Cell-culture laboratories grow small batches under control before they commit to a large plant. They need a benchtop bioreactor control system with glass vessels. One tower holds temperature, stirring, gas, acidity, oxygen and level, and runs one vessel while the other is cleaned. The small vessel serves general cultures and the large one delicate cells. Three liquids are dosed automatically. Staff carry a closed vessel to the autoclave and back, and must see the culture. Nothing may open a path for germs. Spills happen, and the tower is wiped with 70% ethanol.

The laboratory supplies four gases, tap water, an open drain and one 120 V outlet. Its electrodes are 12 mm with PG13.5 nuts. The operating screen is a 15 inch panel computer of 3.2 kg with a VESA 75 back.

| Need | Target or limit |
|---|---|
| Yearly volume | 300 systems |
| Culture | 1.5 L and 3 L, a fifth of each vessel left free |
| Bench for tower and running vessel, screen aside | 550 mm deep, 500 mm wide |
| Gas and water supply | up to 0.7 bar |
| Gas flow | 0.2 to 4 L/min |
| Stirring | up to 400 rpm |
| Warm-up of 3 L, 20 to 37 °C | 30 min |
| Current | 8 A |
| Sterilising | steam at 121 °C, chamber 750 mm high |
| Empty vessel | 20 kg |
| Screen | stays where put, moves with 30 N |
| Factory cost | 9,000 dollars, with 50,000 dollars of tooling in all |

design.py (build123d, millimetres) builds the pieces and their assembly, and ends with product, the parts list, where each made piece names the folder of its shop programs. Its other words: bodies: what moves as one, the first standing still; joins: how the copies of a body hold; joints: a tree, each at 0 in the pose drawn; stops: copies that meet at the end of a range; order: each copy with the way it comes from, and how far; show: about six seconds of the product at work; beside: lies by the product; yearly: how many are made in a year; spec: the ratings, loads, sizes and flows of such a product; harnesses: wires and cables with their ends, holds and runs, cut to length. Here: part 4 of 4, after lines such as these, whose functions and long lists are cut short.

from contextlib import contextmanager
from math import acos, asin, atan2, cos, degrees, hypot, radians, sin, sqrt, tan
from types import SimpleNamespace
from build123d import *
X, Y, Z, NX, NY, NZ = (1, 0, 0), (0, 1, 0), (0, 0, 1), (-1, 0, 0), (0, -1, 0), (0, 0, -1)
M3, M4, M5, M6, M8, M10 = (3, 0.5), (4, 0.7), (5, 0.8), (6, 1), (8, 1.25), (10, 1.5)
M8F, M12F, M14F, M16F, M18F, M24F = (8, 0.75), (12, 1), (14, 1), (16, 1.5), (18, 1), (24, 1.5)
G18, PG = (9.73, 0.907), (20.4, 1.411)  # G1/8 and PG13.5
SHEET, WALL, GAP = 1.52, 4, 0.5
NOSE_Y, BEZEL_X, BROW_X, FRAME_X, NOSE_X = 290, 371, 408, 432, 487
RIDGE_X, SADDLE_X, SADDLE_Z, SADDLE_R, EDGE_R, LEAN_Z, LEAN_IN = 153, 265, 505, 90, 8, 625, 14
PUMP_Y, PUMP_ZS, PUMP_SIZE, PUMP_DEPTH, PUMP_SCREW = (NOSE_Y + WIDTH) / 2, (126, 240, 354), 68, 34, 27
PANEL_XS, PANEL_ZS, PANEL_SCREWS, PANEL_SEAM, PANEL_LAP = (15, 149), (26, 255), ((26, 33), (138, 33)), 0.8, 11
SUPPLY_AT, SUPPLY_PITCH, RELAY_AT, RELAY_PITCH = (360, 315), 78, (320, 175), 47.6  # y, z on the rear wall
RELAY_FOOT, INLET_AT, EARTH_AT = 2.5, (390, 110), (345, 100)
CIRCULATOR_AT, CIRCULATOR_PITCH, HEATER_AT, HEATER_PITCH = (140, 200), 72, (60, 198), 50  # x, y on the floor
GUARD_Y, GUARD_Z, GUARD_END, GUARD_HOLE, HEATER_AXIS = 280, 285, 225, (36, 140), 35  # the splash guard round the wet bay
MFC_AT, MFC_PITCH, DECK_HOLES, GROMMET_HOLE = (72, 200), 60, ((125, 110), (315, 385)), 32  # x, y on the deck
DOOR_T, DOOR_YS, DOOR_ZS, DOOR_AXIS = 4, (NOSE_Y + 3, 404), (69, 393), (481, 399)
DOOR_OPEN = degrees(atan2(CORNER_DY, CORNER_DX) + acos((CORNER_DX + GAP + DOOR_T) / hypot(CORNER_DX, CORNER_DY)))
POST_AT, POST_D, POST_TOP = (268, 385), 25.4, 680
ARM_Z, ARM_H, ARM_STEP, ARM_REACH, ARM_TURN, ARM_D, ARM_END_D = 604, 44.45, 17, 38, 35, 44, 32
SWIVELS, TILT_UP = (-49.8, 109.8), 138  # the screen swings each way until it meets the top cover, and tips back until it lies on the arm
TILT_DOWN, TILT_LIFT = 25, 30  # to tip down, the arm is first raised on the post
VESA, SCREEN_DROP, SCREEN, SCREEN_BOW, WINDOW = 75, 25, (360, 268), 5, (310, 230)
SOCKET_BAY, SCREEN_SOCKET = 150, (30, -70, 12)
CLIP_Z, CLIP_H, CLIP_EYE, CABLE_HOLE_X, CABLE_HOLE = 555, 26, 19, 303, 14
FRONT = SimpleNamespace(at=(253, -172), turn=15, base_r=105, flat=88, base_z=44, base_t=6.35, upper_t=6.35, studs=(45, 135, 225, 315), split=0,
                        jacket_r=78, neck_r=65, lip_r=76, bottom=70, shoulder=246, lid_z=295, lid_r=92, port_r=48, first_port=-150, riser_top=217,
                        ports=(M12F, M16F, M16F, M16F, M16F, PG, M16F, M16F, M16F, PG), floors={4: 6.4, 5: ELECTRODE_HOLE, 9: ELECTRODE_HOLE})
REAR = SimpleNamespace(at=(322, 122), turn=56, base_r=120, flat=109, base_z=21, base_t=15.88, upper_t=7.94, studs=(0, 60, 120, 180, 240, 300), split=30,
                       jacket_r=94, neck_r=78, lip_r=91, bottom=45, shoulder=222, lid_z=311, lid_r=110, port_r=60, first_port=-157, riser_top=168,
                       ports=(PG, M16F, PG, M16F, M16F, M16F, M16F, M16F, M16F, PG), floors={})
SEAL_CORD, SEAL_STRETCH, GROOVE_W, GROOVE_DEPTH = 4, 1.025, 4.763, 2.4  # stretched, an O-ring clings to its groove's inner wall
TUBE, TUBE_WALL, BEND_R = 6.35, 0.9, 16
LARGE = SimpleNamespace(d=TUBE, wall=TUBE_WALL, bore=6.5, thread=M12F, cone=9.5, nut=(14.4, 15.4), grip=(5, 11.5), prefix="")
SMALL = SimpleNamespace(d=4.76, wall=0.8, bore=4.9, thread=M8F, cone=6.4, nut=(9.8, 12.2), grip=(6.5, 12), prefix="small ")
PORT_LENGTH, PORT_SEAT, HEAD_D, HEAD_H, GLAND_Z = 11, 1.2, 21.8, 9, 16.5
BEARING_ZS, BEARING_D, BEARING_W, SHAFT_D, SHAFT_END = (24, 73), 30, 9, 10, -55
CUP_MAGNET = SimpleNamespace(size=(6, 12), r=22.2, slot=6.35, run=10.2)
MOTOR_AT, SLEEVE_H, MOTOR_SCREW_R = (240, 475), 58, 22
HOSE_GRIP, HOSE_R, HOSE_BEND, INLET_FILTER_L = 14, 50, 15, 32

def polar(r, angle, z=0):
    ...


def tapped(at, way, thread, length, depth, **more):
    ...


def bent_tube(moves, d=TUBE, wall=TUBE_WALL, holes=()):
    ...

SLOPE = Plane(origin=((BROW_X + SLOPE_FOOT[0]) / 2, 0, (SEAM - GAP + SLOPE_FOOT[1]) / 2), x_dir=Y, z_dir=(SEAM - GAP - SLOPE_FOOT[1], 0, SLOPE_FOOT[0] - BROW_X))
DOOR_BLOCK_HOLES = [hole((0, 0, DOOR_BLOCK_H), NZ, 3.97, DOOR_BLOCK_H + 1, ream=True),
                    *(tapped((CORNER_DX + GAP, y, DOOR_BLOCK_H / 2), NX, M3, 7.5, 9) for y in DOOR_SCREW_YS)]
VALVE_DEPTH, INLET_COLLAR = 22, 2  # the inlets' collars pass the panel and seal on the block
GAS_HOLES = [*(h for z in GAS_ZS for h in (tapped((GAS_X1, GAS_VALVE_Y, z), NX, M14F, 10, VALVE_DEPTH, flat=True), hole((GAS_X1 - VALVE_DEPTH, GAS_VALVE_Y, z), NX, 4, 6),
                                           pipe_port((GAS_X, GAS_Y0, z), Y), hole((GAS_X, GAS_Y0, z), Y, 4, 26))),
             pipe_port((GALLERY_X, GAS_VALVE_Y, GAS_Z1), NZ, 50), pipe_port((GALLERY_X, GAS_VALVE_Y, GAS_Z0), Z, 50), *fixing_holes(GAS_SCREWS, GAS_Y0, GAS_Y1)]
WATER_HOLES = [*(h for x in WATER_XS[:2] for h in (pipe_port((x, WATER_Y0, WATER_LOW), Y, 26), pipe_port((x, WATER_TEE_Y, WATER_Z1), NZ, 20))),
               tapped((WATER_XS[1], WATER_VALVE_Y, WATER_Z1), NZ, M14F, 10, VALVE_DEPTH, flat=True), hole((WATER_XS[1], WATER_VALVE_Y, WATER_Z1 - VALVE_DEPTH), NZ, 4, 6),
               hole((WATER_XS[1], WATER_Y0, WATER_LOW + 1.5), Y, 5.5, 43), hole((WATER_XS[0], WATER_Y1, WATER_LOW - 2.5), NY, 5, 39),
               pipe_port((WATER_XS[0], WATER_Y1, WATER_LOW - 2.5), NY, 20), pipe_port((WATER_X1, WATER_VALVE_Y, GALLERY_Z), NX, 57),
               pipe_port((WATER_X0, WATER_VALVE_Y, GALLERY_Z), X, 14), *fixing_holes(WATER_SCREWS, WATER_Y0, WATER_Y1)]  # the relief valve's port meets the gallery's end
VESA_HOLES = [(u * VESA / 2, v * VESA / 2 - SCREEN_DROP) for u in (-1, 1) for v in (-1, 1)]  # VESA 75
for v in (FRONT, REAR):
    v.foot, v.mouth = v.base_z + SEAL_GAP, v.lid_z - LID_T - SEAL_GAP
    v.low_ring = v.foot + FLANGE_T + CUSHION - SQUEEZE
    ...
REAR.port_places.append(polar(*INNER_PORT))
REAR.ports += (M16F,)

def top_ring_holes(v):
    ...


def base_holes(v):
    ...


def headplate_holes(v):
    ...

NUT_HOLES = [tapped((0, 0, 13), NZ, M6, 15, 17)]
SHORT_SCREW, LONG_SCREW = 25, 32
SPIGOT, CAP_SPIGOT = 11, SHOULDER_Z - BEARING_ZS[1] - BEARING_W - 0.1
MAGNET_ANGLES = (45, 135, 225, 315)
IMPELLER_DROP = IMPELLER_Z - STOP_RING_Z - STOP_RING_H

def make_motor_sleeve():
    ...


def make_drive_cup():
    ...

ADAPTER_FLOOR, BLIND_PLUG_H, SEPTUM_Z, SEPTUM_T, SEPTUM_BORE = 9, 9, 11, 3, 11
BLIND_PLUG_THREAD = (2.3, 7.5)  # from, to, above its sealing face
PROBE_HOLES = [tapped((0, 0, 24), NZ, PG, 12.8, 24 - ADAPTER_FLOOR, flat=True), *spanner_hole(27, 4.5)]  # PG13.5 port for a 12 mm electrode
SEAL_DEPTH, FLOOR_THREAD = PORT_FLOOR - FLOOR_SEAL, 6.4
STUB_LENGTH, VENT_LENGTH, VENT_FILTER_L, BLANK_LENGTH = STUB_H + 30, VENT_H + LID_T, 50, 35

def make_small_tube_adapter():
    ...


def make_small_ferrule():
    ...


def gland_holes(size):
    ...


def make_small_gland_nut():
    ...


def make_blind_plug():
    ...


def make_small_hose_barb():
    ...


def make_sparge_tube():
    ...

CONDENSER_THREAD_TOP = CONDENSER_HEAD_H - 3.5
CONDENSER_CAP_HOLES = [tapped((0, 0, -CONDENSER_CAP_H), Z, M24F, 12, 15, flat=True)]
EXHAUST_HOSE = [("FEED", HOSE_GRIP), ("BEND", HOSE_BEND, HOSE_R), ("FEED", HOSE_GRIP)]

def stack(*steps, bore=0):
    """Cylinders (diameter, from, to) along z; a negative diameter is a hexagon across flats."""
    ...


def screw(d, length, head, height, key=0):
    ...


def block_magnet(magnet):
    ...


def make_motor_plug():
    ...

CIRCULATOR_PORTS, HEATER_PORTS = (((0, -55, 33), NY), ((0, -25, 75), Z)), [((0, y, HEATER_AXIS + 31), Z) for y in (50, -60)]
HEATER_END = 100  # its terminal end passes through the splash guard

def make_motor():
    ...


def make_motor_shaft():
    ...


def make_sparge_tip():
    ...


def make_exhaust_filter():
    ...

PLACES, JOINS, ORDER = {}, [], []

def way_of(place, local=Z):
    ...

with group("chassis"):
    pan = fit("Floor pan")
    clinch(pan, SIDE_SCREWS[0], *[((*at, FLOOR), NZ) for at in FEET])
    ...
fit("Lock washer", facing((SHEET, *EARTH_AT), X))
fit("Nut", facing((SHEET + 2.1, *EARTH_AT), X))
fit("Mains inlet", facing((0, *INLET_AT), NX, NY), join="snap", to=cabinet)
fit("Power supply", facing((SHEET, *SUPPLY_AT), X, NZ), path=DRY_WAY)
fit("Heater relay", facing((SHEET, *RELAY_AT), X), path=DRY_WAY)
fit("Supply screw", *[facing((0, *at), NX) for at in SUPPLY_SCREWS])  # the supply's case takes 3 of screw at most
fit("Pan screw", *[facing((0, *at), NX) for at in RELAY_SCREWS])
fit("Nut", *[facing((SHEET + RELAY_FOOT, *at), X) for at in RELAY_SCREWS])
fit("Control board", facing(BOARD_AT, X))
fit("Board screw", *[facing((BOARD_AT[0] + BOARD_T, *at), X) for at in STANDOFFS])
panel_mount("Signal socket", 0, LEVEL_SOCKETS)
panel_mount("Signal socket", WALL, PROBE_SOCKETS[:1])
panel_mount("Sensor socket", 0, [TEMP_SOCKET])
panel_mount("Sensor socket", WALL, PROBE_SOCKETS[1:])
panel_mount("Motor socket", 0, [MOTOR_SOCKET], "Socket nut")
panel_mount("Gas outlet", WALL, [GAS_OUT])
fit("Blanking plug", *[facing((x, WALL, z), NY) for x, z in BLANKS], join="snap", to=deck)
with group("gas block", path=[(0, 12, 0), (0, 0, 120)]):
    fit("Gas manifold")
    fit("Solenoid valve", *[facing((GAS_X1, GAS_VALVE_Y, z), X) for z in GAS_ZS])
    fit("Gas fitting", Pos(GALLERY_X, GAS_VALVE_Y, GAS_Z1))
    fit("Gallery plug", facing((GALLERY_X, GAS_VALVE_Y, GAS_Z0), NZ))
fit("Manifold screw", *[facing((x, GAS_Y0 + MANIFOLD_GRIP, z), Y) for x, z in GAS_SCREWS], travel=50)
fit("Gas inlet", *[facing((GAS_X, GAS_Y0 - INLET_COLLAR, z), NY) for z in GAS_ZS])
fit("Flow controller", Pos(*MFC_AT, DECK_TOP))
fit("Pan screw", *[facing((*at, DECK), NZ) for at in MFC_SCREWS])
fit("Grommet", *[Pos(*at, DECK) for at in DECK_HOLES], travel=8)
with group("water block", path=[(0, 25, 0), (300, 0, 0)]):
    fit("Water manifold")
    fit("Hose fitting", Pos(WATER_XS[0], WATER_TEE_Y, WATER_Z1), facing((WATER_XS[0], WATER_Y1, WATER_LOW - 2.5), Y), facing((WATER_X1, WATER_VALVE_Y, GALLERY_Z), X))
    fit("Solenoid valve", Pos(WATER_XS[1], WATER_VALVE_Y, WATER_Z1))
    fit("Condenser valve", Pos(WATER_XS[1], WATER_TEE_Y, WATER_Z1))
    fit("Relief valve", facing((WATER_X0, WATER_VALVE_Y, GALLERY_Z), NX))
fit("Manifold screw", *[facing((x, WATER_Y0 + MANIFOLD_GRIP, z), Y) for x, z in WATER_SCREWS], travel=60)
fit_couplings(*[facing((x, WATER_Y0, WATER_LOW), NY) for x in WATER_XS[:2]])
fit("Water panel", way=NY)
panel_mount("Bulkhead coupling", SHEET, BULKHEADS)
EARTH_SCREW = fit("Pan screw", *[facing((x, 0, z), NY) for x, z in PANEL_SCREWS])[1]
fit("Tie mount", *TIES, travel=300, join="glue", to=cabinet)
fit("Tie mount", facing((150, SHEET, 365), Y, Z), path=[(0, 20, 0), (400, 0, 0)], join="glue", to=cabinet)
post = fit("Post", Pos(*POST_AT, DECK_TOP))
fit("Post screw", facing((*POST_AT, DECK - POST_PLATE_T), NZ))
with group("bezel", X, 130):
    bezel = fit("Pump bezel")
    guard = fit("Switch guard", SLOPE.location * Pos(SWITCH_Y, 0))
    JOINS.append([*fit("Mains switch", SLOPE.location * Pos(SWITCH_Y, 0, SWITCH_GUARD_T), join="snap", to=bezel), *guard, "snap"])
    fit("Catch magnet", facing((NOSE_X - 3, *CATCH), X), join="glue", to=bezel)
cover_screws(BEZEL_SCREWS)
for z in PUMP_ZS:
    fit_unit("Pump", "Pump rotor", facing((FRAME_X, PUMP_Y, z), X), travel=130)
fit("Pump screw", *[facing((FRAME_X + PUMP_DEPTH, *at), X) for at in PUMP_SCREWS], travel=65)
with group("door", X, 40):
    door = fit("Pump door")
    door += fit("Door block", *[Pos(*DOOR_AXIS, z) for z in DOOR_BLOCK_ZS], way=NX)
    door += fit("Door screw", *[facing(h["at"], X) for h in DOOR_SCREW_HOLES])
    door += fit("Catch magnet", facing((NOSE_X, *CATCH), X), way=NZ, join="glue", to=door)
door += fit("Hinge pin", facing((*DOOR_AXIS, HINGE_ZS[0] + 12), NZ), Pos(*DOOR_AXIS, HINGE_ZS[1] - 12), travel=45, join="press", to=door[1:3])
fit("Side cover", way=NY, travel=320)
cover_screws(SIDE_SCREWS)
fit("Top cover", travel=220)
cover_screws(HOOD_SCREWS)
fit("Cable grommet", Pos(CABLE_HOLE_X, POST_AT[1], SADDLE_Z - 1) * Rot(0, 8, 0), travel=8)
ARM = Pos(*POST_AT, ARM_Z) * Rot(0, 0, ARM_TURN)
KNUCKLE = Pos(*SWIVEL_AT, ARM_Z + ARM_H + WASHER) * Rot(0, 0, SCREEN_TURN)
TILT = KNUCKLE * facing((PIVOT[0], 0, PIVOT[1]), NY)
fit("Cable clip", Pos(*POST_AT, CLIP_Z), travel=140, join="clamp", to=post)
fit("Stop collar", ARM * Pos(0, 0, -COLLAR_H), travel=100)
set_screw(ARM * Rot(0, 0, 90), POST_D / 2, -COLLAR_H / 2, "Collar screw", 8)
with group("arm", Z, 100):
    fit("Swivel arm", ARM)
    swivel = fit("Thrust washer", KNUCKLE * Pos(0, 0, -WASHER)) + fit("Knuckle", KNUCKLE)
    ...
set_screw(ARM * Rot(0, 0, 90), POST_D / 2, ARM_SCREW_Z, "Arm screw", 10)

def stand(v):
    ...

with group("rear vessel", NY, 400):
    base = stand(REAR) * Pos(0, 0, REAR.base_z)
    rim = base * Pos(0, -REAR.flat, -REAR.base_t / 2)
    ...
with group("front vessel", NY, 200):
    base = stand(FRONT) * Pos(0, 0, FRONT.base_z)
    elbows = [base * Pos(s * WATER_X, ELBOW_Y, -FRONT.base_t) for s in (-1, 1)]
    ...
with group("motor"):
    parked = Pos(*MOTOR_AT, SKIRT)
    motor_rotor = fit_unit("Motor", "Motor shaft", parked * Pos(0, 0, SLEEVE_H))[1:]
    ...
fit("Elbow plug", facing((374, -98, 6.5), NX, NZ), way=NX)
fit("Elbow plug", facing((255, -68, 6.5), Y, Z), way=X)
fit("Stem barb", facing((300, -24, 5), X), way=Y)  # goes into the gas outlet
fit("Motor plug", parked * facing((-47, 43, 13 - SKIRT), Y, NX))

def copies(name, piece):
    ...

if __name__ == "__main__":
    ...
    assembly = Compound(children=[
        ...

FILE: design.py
        *copies("Sparge tube", make_sparge_tube()),  # Sparge tube
        *copies("Sparge tip", make_sparge_tip()),  # Sparge tip
        *copies("Small tube adapter", make_small_tube_adapter()),  # Small tube adapter
        *copies("Small gland nut", make_small_gland_nut()),  # Small gland nut
        *copies("Small ferrule", make_small_ferrule()),  # Small ferrule
        *copies("Small hose barb", make_small_hose_barb()),  # Small hose barb
        *copies("Exhaust hose", bent_tube(EXHAUST_HOSE, 14, 3)),  # Exhaust hose
        *copies("Exhaust filter", make_exhaust_filter()),  # Exhaust filter
        *copies("Motor", make_motor()),  # Motor
        *copies("Motor shaft", make_motor_shaft()),  # Motor shaft
        *copies("Motor sleeve", make_motor_sleeve()),  # Motor sleeve
        *copies("Motor screw", screw(4, 12, 7, 4, 3)),  # Motor screw
        *copies("Drive cup", make_drive_cup()),  # Drive cup
        *copies("Drive magnet", block_magnet(CUP_MAGNET)),  # Drive magnet
        *copies("Stem barb", stack((TUBE, -24, -4), (-10, -4, 0), bore=4)),  # Stem barb
        *copies("Blind plug", make_blind_plug()),  # Blind plug
        *copies("Septum", stack((12.4, -1.5, 0), (SEPTUM_BORE + 0.6, 0, SEPTUM_T), (13.8, SEPTUM_T, SEPTUM_T + 2))),  # Septum
        *copies("Motor plug", make_motor_plug()),  # Motor plug
    ])


def made(material, finish, *names):
    return {name: {"folder": name.lower().replace(" ", "_"), "material": material, "finish": finish} for name in names}


def male(thread, z0, z1):
    return [{"male": True, "d": thread[0], "pitch": thread[1], "from": [0, 0, z0], "to": [0, 0, z1]}]


def female(holes):
    return [{"male": False, "d": h["thread"][0], "pitch": h["thread"][1], "from": h["at"], "to": Vector(h["at"]) + h["length"] * Vector(h["way"])} for h in holes if "thread" in h]


def unit(name, finish, material, grams, threads=(), screws=(), **more):
    threads = [*threads, *female(tapped((*at, 0), Z, M4, 7, 8) for at in screws)]
    return {"bought": name, "finish": finish, "material": material, "grams": grams, **({"threads": threads} if threads else {}), **more}


STEEL, PLATED = "stainless steel 316L", "nickel-plated brass"
PIECES = {
    **made("steel DC01", "#3c3c40 paint", "Floor pan", "Cabinet", "Splash guard", "Nose frame", "Deck", "Post plate", "Coupling plate", "Water panel"),
    **made("steel DC01", "black paint", "Screen plate", "Tilt cheek"),
    **made("cast polyurethane", "#b7b9c4 paint", "Top cover", "Side cover", "Pump bezel"),
    **made("PC", "clear", "Pump door"),
    **made("acetal (POM)", "black plastic", "Thrust washer"),
    **made("aluminium 6061-T6", "black paint", "Post", "Stop collar", "Swivel arm", "Knuckle", "Motor sleeve"),
    **made("aluminium 6061-T6", "aluminium", "Gas manifold", "Drive cup", "Door block"),
    **made("PA12", "black plastic", "Cable clip"),
    **made("FR4", "green plastic", "Control board"),
    **made("PTFE", "white plastic", "Ferrule", "Small ferrule", "Level sleeve", "Level grip"),
    **made("borosilicate glass 3.3", "clear", "Front glass", "Rear glass"),
    **made("rubber EPDM", "black rubber", *(f"{side} {name}" for side in ("Front", "Rear") for name in ("foot cushion", "lip cushion"))),
    **made(STEEL, "stainless steel", *(f"{side} {name}" for side in ("Front", "Rear") for name in ("base", "riser", "lower ring", "upper ring", "headplate")),
           "Water manifold", "Foot plate", "Spacer", "Base foot", "Water elbow", "Coupling block", "Link plate", "Thumb nut", "Short thumb screw", "Long thumb screw",
           "Flanged housing", "Screwed housing", "Housing cap", "Drive shaft", "Bearing spacer", "Magnet rotor", "Rotor lid", "Stirrer shaft", "Stop ring", "Lift hub", "Lift tube", "Lift port",
           "Tube adapter", "Level adapter", "Gland nut", "Hex gland nut", "Port plug", "Port cap", "Triple inlet", "Probe adapter", "Inoculation port", "Blind plug", "Thermowell head",
           "Impeller hub", "Impeller blade", "Small tube adapter", "Small gland nut", "Hose barb", "Small hose barb", "Sparge tube", "Sparger neck", "Steep tube", "Addition stub", "Vent tube", "Blanking rod",
           "Thermowell tube", "Tube end", "Harvest tube", "Short harvest tube", "Addition tube", "Dip tube", "Elbow tube", "Feed tube", "Sample tube", "Sparger", "Level rod",
           "Exhaust neck", "Clamp flange", "Vapour tube", "Condenser jacket", "Condenser foot", "Condenser head", "Condenser cap", "Water stub"),

    **{name: {"bought": size, "finish": "stainless steel"} for name, size in {
        "Clinch nut": "CLINCH M4", "Standoff": "STANDOFF M3x10", "Clinch stud": "STUD M4x10", "Pan screw": "ISO7045 M4x8", "Nut": "ISO4032 M4", "Board screw": "ISO7045 M3x6",
        "Panel nut": "ISO4035 M12x1", "Socket nut": "ISO4035 M20x1", "Pump screw": "ISO4762 M4x40", "Post screw": "ISO4762 M10x25", "Catch magnet": "MAGNET 6x3",
        "Hinge pin": "ISO2338 4x20", "Collar screw": "ISO4026 M5x8", "Swivel screw": "ISO4762 M8x30", "Tilt screw": "ISO7380 M8x45",
        "Lock nut": "ISO7040 M8", "Countersunk screw": "ISO10642 M3x8", "Door screw": "ISO7045 M3x10", "Stud": "ROD M6x35", "Locating pin": "ISO2338 6x36", "Motor pin": "ISO2338 4x10", "Plain washer": "ISO7089 M8",
        "Manifold screw": "ISO4762 M4x45", "Supply screw": "ISO7045 M3x4", "Set screw": "ISO4026 M4x4", "Shaft screw": "ISO4026 M4x8", "Cap screw": "ISO4762 M4x20", "Block screw": "ISO4762 M5x25",
        "Foot screw": "ISO4762 M5x16", "Arm screw": "ISO4026 M6x10", "Motor screw": "ISO4762 M4x12"}.items()},
    **{name + " O-ring": {"bought": "ORING " + size, "material": "rubber EPDM"} for name, size in {
        "Housing": "24x2", "Cap": "30x2", "Port": "16x1.5", "Probe": "20.5x1.5", "Level": "12x1.5", "Water": "9x1.5", "Condenser": "17x2",
        "Electrode": "12x2.5", **{name: f"{round((2 * r - GROOVE_W) / SEAL_STRETCH)}x{SEAL_CORD}" for name, r in (
            ("Front lid", FRONT.lid_seal), ("Rear lid", REAR.lid_seal), ("Front base", FRONT.base_seal), ("Rear base", REAR.base_seal))}}.items()},
    **dict.fromkeys(("Bearing outer", "Bearing inner"), {"bought": "BEARING 6200", "material": "stainless steel 440C", "finish": "stainless steel"}),  # sealed, with steam-proof grease
    "Lip seal": unit("dry-running PTFE lip seal 10 x 25 x 7", "black plastic", "PTFE", 3, flexible=True),
    "Blind standoff": unit("blind self-clinching standoff M4 x 12", "#3c3c40 paint", "stainless steel", 3, female([tapped((0, 0, 12), NZ, M4, 6.5, 7)])),
    "Disc spring": unit("disc spring DIN 2093 A 16, 16 x 8.2 x 0.9, free height 1.25", "blackened steel", "spring steel", 1),
    "Pivot washer": unit("washer 8.4 x 20 x 1.5", "blackened steel", "steel", 3),
    "Switch guard": unit("guard for a rocker switch", "clear", "PC", 4),
    "Cable grommet": unit("split grommet for a 14 hole", "black rubber", "rubber", 1),
    "Hose tie": unit("cable tie 2.5 wide", "white plastic", "PA6", 0.2),
    "Septum": unit("silicone septum stopper for an 11 hole", "white rubber", "silicone", 1),
    "Friction washer": {"bought": "NYLON M8", "finish": "black plastic"},
    "Tilt friction washer": unit("large nylon washer DIN 9021 M8, 8.4 x 24 x 2", "black plastic", "PA6", 0.9),
    "Rotor magnet": unit("samarium-cobalt block magnet 15 x 8 x 5, magnetised through its thickness, 300 C", "steel", "samarium cobalt", 5),
    "Drive magnet": unit("neodymium block magnet 15 x 12 x 6 N42, magnetised through its thickness", "nickel", "neodymium", 8.1),
    "Stem barb": unit("stem adapter 6.35 to 4.8 hose barb", "white plastic", "PP", 2),
    "Lock washer": unit("serrated lock washer M4, DIN 6798", "stainless steel", "stainless steel", 0.2),
    "Motor plug": unit("angled round cable plug M20, 11 pins", "nickel", PLATED, 60),
    "Rubber foot": unit("rubber foot 25 x 20 with M4 stud", "black rubber", "rubber", 14, male(M4, 0, 6)),
    "Tie mount": unit("adhesive cable tie mount 19 x 19", "white plastic", "PA6", 0.7),
    "Grommet": unit("open grommet for a 32 hole", "black rubber", "rubber", 3),
    "Blanking plug": unit("snap-in hole plug 12", "black plastic", "PA6", 1),
    "Circulator": unit("magnetic-drive water pump 24 V 8 W", "black plastic", "PPS", 350, screws=[(s * CIRCULATOR_PITCH / 2, 0) for s in (-1, 1)]),
    "Heater": unit("flow heater 120 V 500 W with thermostat and thermal fuse", "stainless steel", "stainless steel", 450, screws=[(s * HEATER_PITCH / 2, 0) for s in (-1, 1)]),
    "Mains inlet": unit("snap-in C14 mains inlet with 10 A fuse", "black plastic", "PA6", 20),
    "Mains switch": unit("lit two-pole rocker switch 250 V 16 A", "#1c7a4a plastic", "PA6", 18),
    "Power supply": unit("enclosed power supply 120 V to 24 V 150 W", "aluminium", "aluminium", 480, female(tapped((s * SUPPLY_PITCH / 2, 0, 0), Z, M3, 4, 8) for s in (-1, 1))),
    "Heater relay": unit("solid-state relay 10 A, 24 V input", "black plastic", "PBT", 90),
    "Flow controller": unit("thermal mass flow controller 0.1 to 5 L/min 24 V 4 W, for 6.35 tube", "aluminium", "aluminium", 450, screws=[(0, s * MFC_PITCH / 2) for s in (-1, 1)]),
    "Solenoid valve": unit("cartridge solenoid valve, normally closed, 24 V 2 W", "black plastic", "stainless steel", 60, male(M14F, 0, -9)),
    "Condenser valve": unit("in-line solenoid valve G1/8 for 6 hose, 0.8 orifice, normally closed, 24 V 2 W", "black plastic", "stainless steel", 65, male(G18, 0, -6)),  # 0.23 L/min at 0.7 bar
    **{name: unit("M12 panel socket, 5 pins", "nickel", PLATED, 14, male(M12F, 0, -13), inside=colour + " plastic") for name, colour in (("Signal socket", "black"), ("Sensor socket", "yellow"))},
    "Motor socket": unit("round panel socket M20, 11 female contacts", "nickel", PLATED, 35, male((20, 1), 0, -13)),
    "Gas inlet": unit("push-in fitting G1/8 with sealing collar, for 6.35 tube", "nickel", PLATED, 20, male(G18, -INLET_COLLAR, -INLET_COLLAR - 6)),
    "Gas fitting": unit("push-in fitting G1/8 for 6.35 tube", "nickel", PLATED, 10, male(G18, 0, -6)),
    "Gas outlet": unit("push-in bulkhead elbow for 6.35 tube, with relief valve opening below 0.7 bar", "nickel", PLATED, 35, male(M12F, 0, -13)),
    "Hose fitting": unit("push-in fitting G1/8 for 6 hose", "nickel", PLATED, 10, male(G18, 0, -6)),
    "Gallery plug": unit("sealed hexagon plug G1/8", "nickel", PLATED, 7, male(G18, 0, -6)),
    "Relief valve": unit("water relief valve G1/8 with sealing ring, opening below 0.7 bar", "nickel", PLATED, 20, male(G18, 0, -6)),
    "Water coupling": unit("valved thumb-latch coupling G1/8 with sealing ring", "chrome", PLATED, 35, male(G18, 0, -6)),
    "Outlet coupling": unit("straight-through thumb-latch coupling G1/8 with sealing ring, always open", "chrome", PLATED, 32, male(G18, 0, -6)),
    "Bulkhead coupling": unit("valved thumb-latch bulkhead coupling", "chrome", PLATED, 45, male(M12F, 0, -16)),
    "Elbow plug": unit("straight-through elbow insert for a thumb-latch coupling", "chrome", PLATED, 25),
    **{name: unit("peristaltic pump with gearmotor 24 V 5 W", "black plastic", "PPS", grams) for name, grams in (("Pump", 380), ("Pump rotor", 15))},
    "Touch screen": unit("15 inch touch panel computer 24 V 25 W with RS-232, USB and Ethernet, VESA 75", "#2b2b38 plastic", "ABS", 3200, screws=[(u, v + SCREEN_DROP) for u, v in VESA_HOLES]),
    "Motor": unit("DC motor with tachometer 24 V 50 W 500 rpm", "black paint", "steel", 1100, screws=[polar(MOTOR_SCREW_R, a)[:2] for a in MAGNET_ANGLES]),
    "Motor shaft": unit("DC motor with tachometer 24 V 50 W 500 rpm", "steel", "steel", 20),
    **{name: unit("dissolved-oxygen electrode 12 mm with free-turning PG13.5 nut", "stainless steel", STEEL, *more)
       for name, *more in (("Probe", 190), ("Probe nut", 30, male(PG, 6, -FLOOR_THREAD)))},
    **dict.fromkeys(("Clamp back jaw", "Clamp front jaw"), unit("hinged sanitary clamp 25 with wing nut", "stainless steel", "stainless steel 304", 50)),
    "Clamp gasket": unit("sanitary gasket 25", "white rubber", "silicone", 1),
    "Inlet filter": unit("disc filter 50, 0.2 um", "white plastic", "PP", 12),
    "Vent filter": unit("push-in PTFE vent filter candle 7.9 x 50, 0.2 um", "white plastic", "PTFE", 3),
    "Sparge tip": unit("push-on porous PTFE sparger 10 x 21, 10 um", "white plastic", "PTFE", 2),
    "Exhaust filter": unit("capsule filter 0.2 um", "white plastic", "PP", 45),
    "Hose stub": unit("silicone hose 4.8 x 8, 28 long", "#ecebe6 rubber", "silicone", 1),
    "Sample hose": unit("silicone hose 4.8 x 8, 78 long", "#ecebe6 rubber", "silicone", 3),
    "Inlet hose": unit("silicone hose 4 x 9, 123 long", "#ecebe6 rubber", "silicone", 6),
    "Exhaust hose": unit("silicone hose 8 x 14, 40 long", "#ecebe6 rubber", "silicone", 5),
}
for name, threads in {
    "Gas manifold": female(GAS_HOLES), "Water manifold": female(WATER_HOLES), "Front base": female(base_holes(FRONT)), "Rear base": female(base_holes(REAR)),
    "Front headplate": female(headplate_holes(FRONT)), "Rear headplate": female(headplate_holes(REAR)), "Rear upper ring": female(top_ring_holes(REAR)),
    "Door block": female(DOOR_BLOCK_HOLES), "Thumb nut": female(NUT_HOLES), "Gland nut": female(gland_holes(LARGE)), **dict.fromkeys(("Small gland nut", "Hex gland nut"), female(gland_holes(SMALL))),
    "Condenser cap": female(CONDENSER_CAP_HOLES), "Condenser head": male(M24F, 9, CONDENSER_THREAD_TOP),
    "Spacer": male(M6, -2, -6), "Base foot": male(M6, -2, -7), "Short thumb screw": male(M6, -10, -SHORT_SCREW), "Long thumb screw": male(M6, -10, -LONG_SCREW),
    "Screwed housing": male(M24F, -2, -SPIGOT), "Probe adapter": male(PG, -2, -PORT_LENGTH) + female(PROBE_HOLES),
    "Tube adapter": male(M16F, -2, -PORT_LENGTH) + male(M12F, HEAD_H + 2, GLAND_Z), "Level adapter": male(M12F, -2, -PORT_LENGTH) + male(M8F, HEAD_H + 2, GLAND_Z),
    "Small tube adapter": male(M16F, -2, -PORT_LENGTH) + male(M8F, HEAD_H + 2, GLAND_Z),
    **dict.fromkeys(("Exhaust neck", "Triple inlet", "Thermowell head"), male(M16F, -2, -PORT_LENGTH)), "Port cap": male(PG, -2, -PORT_LENGTH), "Port plug": male(PG, 0, -FLOOR_THREAD),
    "Inoculation port": male(PG, -2, -PORT_LENGTH) + male(M18F, 16, 27), "Blind plug": male(PG, *BLIND_PLUG_THREAD[::-1]),
}.items():
    PIECES[name]["threads"] = threads
PIECES["Cable clip"]["flexible"] = True


def joint(name, kind, place, on="frame", **more):
    return {"name": name, "type": kind, "on": on, "moves": name, "at": place.position, "axis": way_of(place), **more}



def end(on, by, at, out, **more):
    return {"on": on, "by": by, "at": at, "out": out, **more}


def header(ref):
    return {"board": "Control board-1", "ref": ref}


def tie(k):
    return {"tie": f"Tie mount-{k}", "at": (PLACES["Tie mount"][k - 1] * Pos(0, 0, 9)).position, "along": way_of(PLACES["Tie mount"][k - 1], X)}


def fan_out(name, ref, trunk, fork, along, branches, amps=0.35, **more):
    """A harness from one header to several units; a branch is its end, its nets and its way from the fork."""
    pins = [(net, f"u{k}.{pin}", colour) for k, b in enumerate(branches) for pin, (net, colour) in enumerate(zip(b[1], ("red", "black", "white", "blue")), 1)]
    return {"name": name, "after": "Post screw-1", "ends": {"board": header(ref), **{f"u{k}": b[0] for k, b in enumerate(branches)}},
            "holds": {"fork": {"at": fork, "along": along}, **{step: tie(int(step[1:])) for way in (trunk, *(b[2:] for b in branches)) for step in way if isinstance(step, str)}},
            "runs": [{"via": ["board", *trunk, "fork"], "cover": "ties"}, *(["fork", *b[2:], f"u{k}"] for k, b in enumerate(branches))],
            "wires": [[net, f"board.{n}", to, f"AWG24 {colour}", amps] for n, (net, to, colour) in enumerate(pins, 1)], **more}


def hose(name, a, b, *way, kind="PFA hose 6x4", d=6, after="Post screw-1"):
    return {"name": name, "after": after, "ends": {"a": end(a[0], "fitting", *a[1:]), "b": end(b[0], "fitting", *b[1:])}, "runs": [["a", *way, "b"]],
            "cables": [{"kind": kind, "d": d, "from": "a", "to": "b"}]}


def nozzle(name, k, at, out=Z):
    place = PLACES[name][k - 1]
    return f"{name}-{k}", (place * Pos(at)).position, way_of(place, out)


def lead(name, k, at, out, by="lead", **more):
    on, at, out = nozzle(name, k, at, out)
    return end(on, by, at, out, **more)


def bulkhead(k):
    return nozzle("Bulkhead coupling", k, (0, 0, -16), NZ)


def elbow(k):
    return nozzle("Elbow plug", k, (0, -19, 28), NY)


def fitting(k):
    return nozzle("Hose fitting", k, (0, 0, 14))


LIVE, NEUTRAL, EARTH = "AWG18 black 600 V", "AWG18 white 600 V", "AWG18 green-yellow 600 V"
GAS_HOSE = {"kind": "PFA hose 1/4 inch", "d": TUBE}
MOTOR_CORES = (("+24V_MOTOR", "red", 2.1), ("MOTOR", "blue", 2.1), ("TACH", "white", 0.01), ("GND", "black", 0.01))
# Mains cord, probe cables, Pt100, jacket hoses and pump tubing are plugged in for a run
HARNESSES = [
    {"name": "Mains", "after": "Post screw-1",
     "ends": {"inlet": lead("Mains inlet", 1, (0, 0, -24), NZ, "spade 4.8", row=Y, pitch=9), "stud": end("Clinch stud-1", "ring M4", (SHEET + 0.5, *EARTH_AT), Z, row=X),
              "supply": lead("Power supply", 1, (65, 10, 30), Z, "ferrule", row=Y, pitch=9), "relay": lead("Heater relay", 1, (0, -18, 23), Z, "ferrule", row=Y, pitch=20),
              "heater": lead("Heater", 1, (0, HEATER_END, HEATER_AXIS), Y, "spade 4.8", row=X, pitch=9), "switch": lead("Mains switch", 1, (0, 0, -20), NZ, "spade 4.8", row=way_of(SLOPE.location, Y), pitch=7)},
     "holds": {"low": {"at": (85, 365, 135), "along": Z}, "high": {"at": (85, 365, 215), "along": Z}, **{f"t{k}": tie(k) for k in (1, 2, 6)}},
     "runs": [["inlet", 65, "low"], ["stud", 100, "low"], ["heater", 115, "low"], ["low", 85, "high"], ["supply", 65, "high"], ["relay", 105, "high"],
              {"via": ["high", 110, "t6", 110, "t1", 140, "t2", 155, "switch"], "cover": "sleeve"}],
     "wires": [["L", "inlet.1", "switch.1", LIVE, 5.6], ["N", "inlet.3", "switch.3", NEUTRAL, 5.6], ["L1", "switch.2", "supply.1", LIVE, 5.6], ["N1", "switch.4", "supply.2", NEUTRAL, 5.6],
               ["L1", "supply.1", "relay.1", LIVE, 4.2], ["L2", "relay.2", "heater.1", LIVE, 4.2], ["N1", "supply.2", "heater.3", NEUTRAL, 4.2],
               ["PE", "inlet.2", "stud.1", EARTH], ["PE", "stud.1", "supply.3", EARTH], ["PE", "supply.3", "heater.2", EARTH]]},
    {"name": "Supply", "after": "Post screw-1", "ends": {"supply": lead("Power supply", 1, (-60, -15, 30), Z, "ferrule", row=Z, pitch=9), "board": header("J1")},
     "runs": [["supply", 110, "board"]], "wires": [["+24V", "supply.1", "board.1", "AWG18 red", 6], ["GND", "supply.2", "board.2", "AWG18 black", 6]]},
    {"name": "Heater relay", "after": "Post screw-1", "ends": {"board": header("J11"), "relay": lead("Heater relay", 1, (0, 18, 23), Z, "ferrule", row=Y, pitch=20)}, "holds": {"t8": tie(8)},
     "runs": [["board", 95, "t8", 90, "relay"]], "wires": [["+24V_WATER", "board.1", "relay.1", "AWG24 red", 0.02], ["HEAT", "board.2", "relay.2", "AWG24 black", 0.02]]},
    fan_out("Pumps", "J2", [265, "t3", 110], (295, 385, 290), X, [(lead("Pump", k, (0, 0, -72), NZ, "spade 2.8", row=Y, pitch=12), ("+24V_PUMP", f"PUMP{k}"), *way)
                                                                  for k, way in enumerate(([105, "t4", 140], [135], [140]), 1)]),
    fan_out("Gas valves", "J3", [210, (118, 104, 470), (118, 104, 505)], (112, 75, 550), NY, [(lead("Solenoid valve", k, (0, 0, 32), Z), ("+24V_GAS", f"GAS{k}"), 75) for k in (1, 2, 3, 4)]),
    fan_out("Water loop", "J4", [115, (*GUARD_HOLE, GUARD_Z), "t7", 75], (50, 120, 185), NZ, [
        (lead("Solenoid valve", 5, (0, 0, 32), Z), ("+24V_WATER", "COOL"), 110), (lead("Circulator", 1, (0, 20, 61), Z), ("+24V_WATER", "CIRC"), 185),
        (lead("Condenser valve", 1, (-9.5, 0, 25), NX), ("+24V_WATER", "CONDENSER"), 135, (58, 45, 135))]),
    fan_out("Sensors", "J6", [90], (85, 78, 425), NY, [(lead("Sensor socket", 1, (0, 0, -13), NZ), ("RTD_FEED", "RTD_HIGH", "RTD_LOW", "RTD_RETURN"), 85),
                                                       *((lead("Signal socket", k, (0, 0, -13), NZ), (f"LEVEL{k}", "GND"), 85) for k in (1, 2, 3))], amps=0.01),
    fan_out("Probes", "J7", [230, (132, 108, 470), (132, 108, 500)], (132, 62, 518), NY, [(lead("Signal socket", 4, (0, 0, -13), NZ), (), 55), (lead("Sensor socket", 2, (0, 0, -13), NZ), (), 50)],
            cables=[{"kind": "2x0.14 screened cable", "d": 3.2, "from": "board", "to": f"u{k}",
                     "cores": [[net, str(3 * k + pin), str(pin), colour, 0] for pin, (net, colour) in enumerate(zip(nets, ("white", "brown", "screen")), 1)]}
                    for k, nets in enumerate((("DO", "DO_BIAS", "MID"), ("PH", "MID", "MID")))]),
    {"name": "Flow controller", "after": "Post screw-1", "ends": {"board": header("J5"), "unit": lead("Flow controller", 1, (14, 0, 70), X)},
     "runs": [{"via": ["board", 305, (122, 118, 470), (122, 118, 505), "unit"], "cover": "twisted"}],
     "wires": [[net, f"board.{k}", f"unit.{k}", f"AWG24 {colour}", 0.2] for k, (net, colour) in enumerate((("+24V_FLOW", "red"), ("GND", "black"), ("FLOW_SET", "white"), ("FLOW", "blue")), 1)]},
    {"name": "Motor socket", "after": "Post screw-1", "ends": {"board": header("J8"), "unit": lead("Motor socket", 1, (0, 0, -13), NZ, "solder", row=X, pitch=3)},
     "holds": {"t9": tie(9)}, "runs": [{"via": ["board", 190, "t9", 135, (145, 50, 425), "unit"], "cover": "twisted"}],
     "wires": [[net, f"board.{k}", f"unit.{k}", f"AWG22 {colour}", amps] for k, (net, colour, amps) in enumerate(MOTOR_CORES, 1)]},
    {"name": "Screen", "after": "Post screw-1", "ends": {"board": header("J9"), "screen": lead("Touch screen", 1, SCREEN_SOCKET, NY, "Micro-Fit 2x2", row=Y, fitted_in_place=True)},
     "holds": {"t5": tie(5), "clip": {"by": "Cable clip-1", "at": (POST_AT[0] + CLIP_EYE, POST_AT[1], CLIP_Z + CLIP_H / 2), "along": Z, "after": "Cable clip-1"}},
     "runs": [["board", 285, (90, 330, 440), "t5", 215, (310, 387, 470), (CABLE_HOLE_X, POST_AT[1], SADDLE_Z), "clip"],
              {"via": ["clip", 335, (305, 378, 598), (327, 362, 565), (326, 362, 520), (348, 400, 512), (366, 436, 520), "screen"], "cover": "ties"}],
     "cables": [{"kind": "2x0.34 black cable", "d": 4.2, "from": "board", "to": "screen", "cores": [["+24V_SCREEN", "1", "1", "red", 1.1], ["GND", "2", "2", "black", 1.1]]},
                {"kind": "2x0.25 grey cable", "d": 4.2, "from": "board", "to": "screen", "cores": [["TX232", "3", "3", "white", 0.01], ["RX232", "4", "4", "green", 0.01]]}]},
    {"name": "Earth lead", "ends": {"lug": end(EARTH_SCREW, "ring M4", (PANEL_SCREWS[1][0], 0, PANEL_SCREWS[1][1]), (-0.7, 0, -0.7), row=NY), "tip": {"by": "open", "at": (-84, -92, 2), "out": (0.85, 0.5, 0)}},
     "runs": [["lug", 255, (95, -14, 24), (70, -32, 3), (19, -42, 3), "tip"]], "wires": [["PE", "lug.1", "tip.1", "AWG16 white"]]},
    {"name": "Motor lead", "ends": {"motor": lead("Motor", 1, (-25, 0, 95), NX), "plug": lead("Motor plug", 1, (40, 0, 27), X)},
     "runs": [["motor", 600, (100, 460, 90), (20, 460, 5), (-10, 520, 4), (60, 550, 4), "plug"]],
     "cables": [{"kind": "4x0.5 screened cable", "d": 6.5, "from": "motor", "to": "plug",
                 "cores": [[net, str(k), str(k), colour, amps] for k, (net, colour, amps) in enumerate(MOTOR_CORES, 1)]}]},
    hose("Gas mix", nozzle("Gas fitting", 1, (0, 0, 14)), nozzle("Flow controller", 1, (0, -40, 60), NY), 200, (30, 70, 640), **GAS_HOSE),
    hose("Gas out", nozzle("Flow controller", 1, (0, 40, 60), Y), nozzle("Gas outlet", 1, (5.5, 0, -16.5), X), 380, (105, 275, 555), (140, 200, 590), (140, 70, 590), **GAS_HOSE),
    hose("Condenser return", bulkhead(1), fitting(1), 150, (45, 48, 185)),
    hose("Condenser feed", bulkhead(2), nozzle("Condenser valve", 1, (0, 0, 42)), 125, (82, 48, 195)),
    hose("Jacket return", bulkhead(3), fitting(2), 255, (100, 85, 190), (45, 110, 110)),
    hose("Suction", fitting(3), nozzle("Circulator", 1, *CIRCULATOR_PORTS[0]), 120, (146, 80, 56)),
    hose("Heater feed", nozzle("Circulator", 1, *CIRCULATOR_PORTS[1]), nozzle("Heater", 1, *HEATER_PORTS[0]), 175, (100, 212, 145)),
    hose("Jacket feed", nozzle("Heater", 1, *HEATER_PORTS[1]), bulkhead(4), 195, (85, 118, 125), (117, 65, 78)),
    hose("Condenser outlet", elbow(2), elbow(4), 510, (190, -60, 80), kind="black PU hose 6x4", after="Motor plug-1"),
    hose("Condenser inlet", elbow(1), elbow(3), 490, (175, -85, 340), (265, -52, 215), (335, -52, 45), kind="black PU hose 6x4", after="Motor plug-1"),
    {"name": "Gas line", "ends": {"filter": lead("Inlet filter", 1, (0, 0, INLET_FILTER_L), Z, "fitting"), "tip": lead("Stem barb", 1, (0, 0, 0), Z, "fitting")},
     "runs": [["filter", 425, (285, -30, 250), (340, -28, 175), (390, -32, 85), (380, -35, 35), "tip"]], "cables": [{"kind": "white silicone hose 9.5x4.8", "d": 9.5, "from": "filter", "to": "tip"}]},
]


product = {
    "name": "Benchtop bioreactor with two jacketed glass vessels",
    "yearly": 300,
    "pieces": PIECES,
    "bodies": {"frame": [], "front stirrer": front_stirrer, "impeller": impeller, "rear stirrer": rear_stirrer, "motor": motor_rotor, "door": door,
               "arm": ["Swivel arm-1", "Arm screw-1", "Friction washer-1"], "swivel": swivel, "tilt": screen,
               **{f"pump {k}": [f"Pump rotor-{k}"] for k in (1, 2, 3)}, "lid screw": ["Long thumb screw-3"], "base nut": ["Thumb nut-9"], "plug": ["Port cap-1"]},
    "joins": JOINS + [["Exhaust filter-1", "Exhaust hose-1", "press"]],
    "joints": [
        joint("front stirrer", "hinge", stand(FRONT) * Pos(0, 0, FRONT.lid_z + BEARING_ZS[0])),
        joint("impeller", "slide", PLACES["Impeller hub"][0], on="front stirrer", range=[-IMPELLER_DROP, 0], holds_by=[impeller[-1], "Stirrer shaft-1"]),
        joint("rear stirrer", "hinge", stand(REAR) * Pos(0, 0, REAR.lid_z + BEARING_ZS[0])),
        joint("motor", "hinge", PLACES["Motor"][0]),  # set on either housing cap, it turns that stirrer one to one through the magnets
        *(joint(f"pump {k}", "hinge", place) for k, place in enumerate(PLACES["Pump"], 1)),
        joint("door", "hinge", PLACES["Door block"][0], range=[0, DOOR_OPEN], holds_by="hand"),  # it swings free when open, and its magnets hold it shut
        joint("arm", "slide", ARM, range=[0, POST_TOP - ARM_Z], holds_by=["Arm screw-1", "Post-1"], comes_out=True),  # with its screw slack it also turns about the post
        joint("swivel", "hinge", KNUCKLE, on="arm", range=SWIVELS, holds_by=["Thrust washer-1", "Swivel arm-1"]),
        joint("tilt", "hinge", TILT, on="swivel", range=[-TILT_DOWN, TILT_UP], after={"arm": TILT_LIFT}, holds_by=["Tilt friction washer-1", "Tilt cheek-1"]),
        joint("lid screw", "screw", PLACES["Long thumb screw"][2], pitch=M6[1], range=[0, 2880], comes_out=True),
        joint("base nut", "screw", PLACES["Thumb nut"][8], pitch=M6[1], range=[0, 4320], comes_out=True),
        joint("plug", "screw", PLACES["Port cap"][0], pitch=PG[1], range=[0, 2880], comes_out=True),
    ],
    "stops": [
        {"joint": "door", "at": 0, "between": ["Catch magnet-2", "Catch magnet-1"]}, {"joint": "door", "at": DOOR_OPEN, "between": ["Pump door-1", "Pump bezel-1"]},
        *({"joint": "swivel", "at": a, "between": ["Touch screen-1", "Top cover-1"]} for a in SWIVELS),
        {"joint": "tilt", "at": -TILT_DOWN, "between": ["Screen plate-1", "Knuckle-1"]}, {"joint": "tilt", "at": TILT_UP, "between": ["Touch screen-1", "Swivel arm-1"]},
        {"joint": "impeller", "at": 0, "between": ["Impeller hub-1", "Shaft screw-2"]}, {"joint": "impeller", "at": -IMPELLER_DROP, "between": ["Impeller hub-1", "Stop ring-1"]},
    ],
    "harnesses": HARNESSES,
    "beside": ["Motor plug-1", "Stem barb-1", "Elbow plug-3", "Elbow plug-4"],
    "order": ORDER,
    "show": [{"move": {"arm": TILT_LIFT, "impeller": -IMPELLER_DROP, "door": 90}, "seconds": 1.2},
             {"move": {"swivel": -40, "tilt": 20}, "seconds": 1.2},
             {"move": {"front stirrer": 1080, "rear stirrer": 1080, "motor": 1080, "pump 1": 540, "pump 2": 540, "pump 3": 540}, "seconds": 3.5, "steady": True},
             {"move": {"swivel": 0, "tilt": 0, "door": 0}, "seconds": 1}],
    "spec": {
        # Only the vessels are autoclaved; tower and motor stay at room temperature and are wiped
        "volts": 120, "watts": 650, "hot": {"Heater-1": 85}, "rpm": 500, "bar": 0.7, "range_c": [4, 121], "meets": ["water", "ethanol", "autoclave"],
        "mates": [["Probe adapter-1", "PG13.5 port"], ["Probe adapter-1", "electrode 12 hole"], ["Port cap-1", "PG13.5 fitting"], ["Clamp flange-1", "tri-clamp 25"], ["Screen plate-1", "VESA 75"]],
        "wetted": [name + "-1" for name in ("Front glass", "Rear glass", "Front headplate", "Rear headplate", "Front lid O-ring", "Drive shaft", "Stirrer shaft", "Lift tube", "Sparger",
                                            "Harvest tube", "Dip tube", "Thermowell tube", "Level sleeve", "Ferrule", "Vapour tube", "Flanged housing", "Lip seal",
                                            "Exhaust neck", "Port plug", "Septum", "Tube adapter", "Port O-ring", "Probe", "Sample hose", "Impeller blade", "Sparge tip", "Vent filter")],
        "loads": [{"in": "Front glass-1", "bar": 0.7}, {"in": "Rear glass-1", "bar": 0.7}],
        "flows": [*({"of": "water", "bar": 0.7, "bore": 4, "in": nozzle("Water coupling", k, (0, 0, 2))[1], "out": nozzle("Outlet coupling", k, (0, 0, 2))[1]} for k in (2, 3, 4)),
                  {"of": "air", "bar": 0.7, "bore": 3, "in": nozzle("Inlet filter", 1, (0, 0, INLET_FILTER_L - 4))[1], "out": nozzle("Exhaust filter", 1, (0, 0, 60))[1]},
                  {"of": "air", "bar": 0.7, "bore": 3, "in": nozzle("Hose barb", 1, (0, 0, -4))[1], "out": nozzle("Vent tube", 1, (0, 0, VENT_LENGTH - 3))[1]}],
        "acts": [
            {"act": "loosen base nut", "joint": "base nut", "from": 0, "to": 1080, "grip": "Thumb nut-9", "at": nozzle("Thumb nut", 9, (0, 0, 9))[1], "hold": "Front base-1",
             "by": [["Thumb nut-9", "Stud-9"], "squeeze of the base O-ring"], "curve": [[0, 600], [180, 200], [450, 15], [1080, 10]], "source": "worked"},
            {"act": "loosen headplate screw", "joint": "lid screw", "from": 0, "to": 2880, "grip": "Long thumb screw-3", "at": nozzle("Long thumb screw", 3, (0, 0, 11))[1], "hold": "Rear headplate-1",
             "by": [["Long thumb screw-3", "Rear upper ring-2"], "squeeze of the lid O-ring"], "curve": [[0, 600], [180, 200], [450, 15], [2880, 10]], "source": "worked"},
            {"act": "fitting nut", "joint": "plug", "from": 0, "to": 2880, "grip": "Port cap-1", "at": nozzle("Port cap", 1, (0, 0, 5))[1], "hold": "Probe adapter-2",
             "by": [["Port cap-1", "Probe O-ring-4"]], "curve": [[0, 400], [40, 150], [80, 20], [2880, 10]], "source": "worked"},
            {"act": "open pump door", "joint": "door", "from": 0, "to": 95, "grip": "Pump door-1", "at": (NOSE_X + 2, DOOR_YS[0] + 2, PUMP_ZS[2]), "hold": "Pump bezel-1",
             "by": ["Catch magnet-1", "Catch magnet-2"], "curve": [[0, 6], [2, 1], [6, 0.2], [95, 0.1]], "source": "worked"},
            {"act": "swivel screen", "joint": "swivel", "from": 0, "to": -45, "grip": "Touch screen-1", "at": nozzle("Touch screen", 1, (-160, 0, 45))[1], "hold": "Cabinet-1",
             "by": [["Thrust washer-1", "Swivel arm-1"], "Disc spring-1"], "curve": [[0, 21], [-2, 19], [-45, 19]], "source": "worked"},
            {"act": "tilt screen", "joint": "tilt", "from": 0, "to": 30, "grip": "Touch screen-1", "at": nozzle("Touch screen", 1, (-140, -125, 45))[1], "hold": "Cabinet-1",
             "by": [["Tilt friction washer-1", "Tilt cheek-1"], "Disc spring-2"], "curve": [[0, 39], [2, 37], [30, 38]], "source": "worked"},
        ],
    },
}
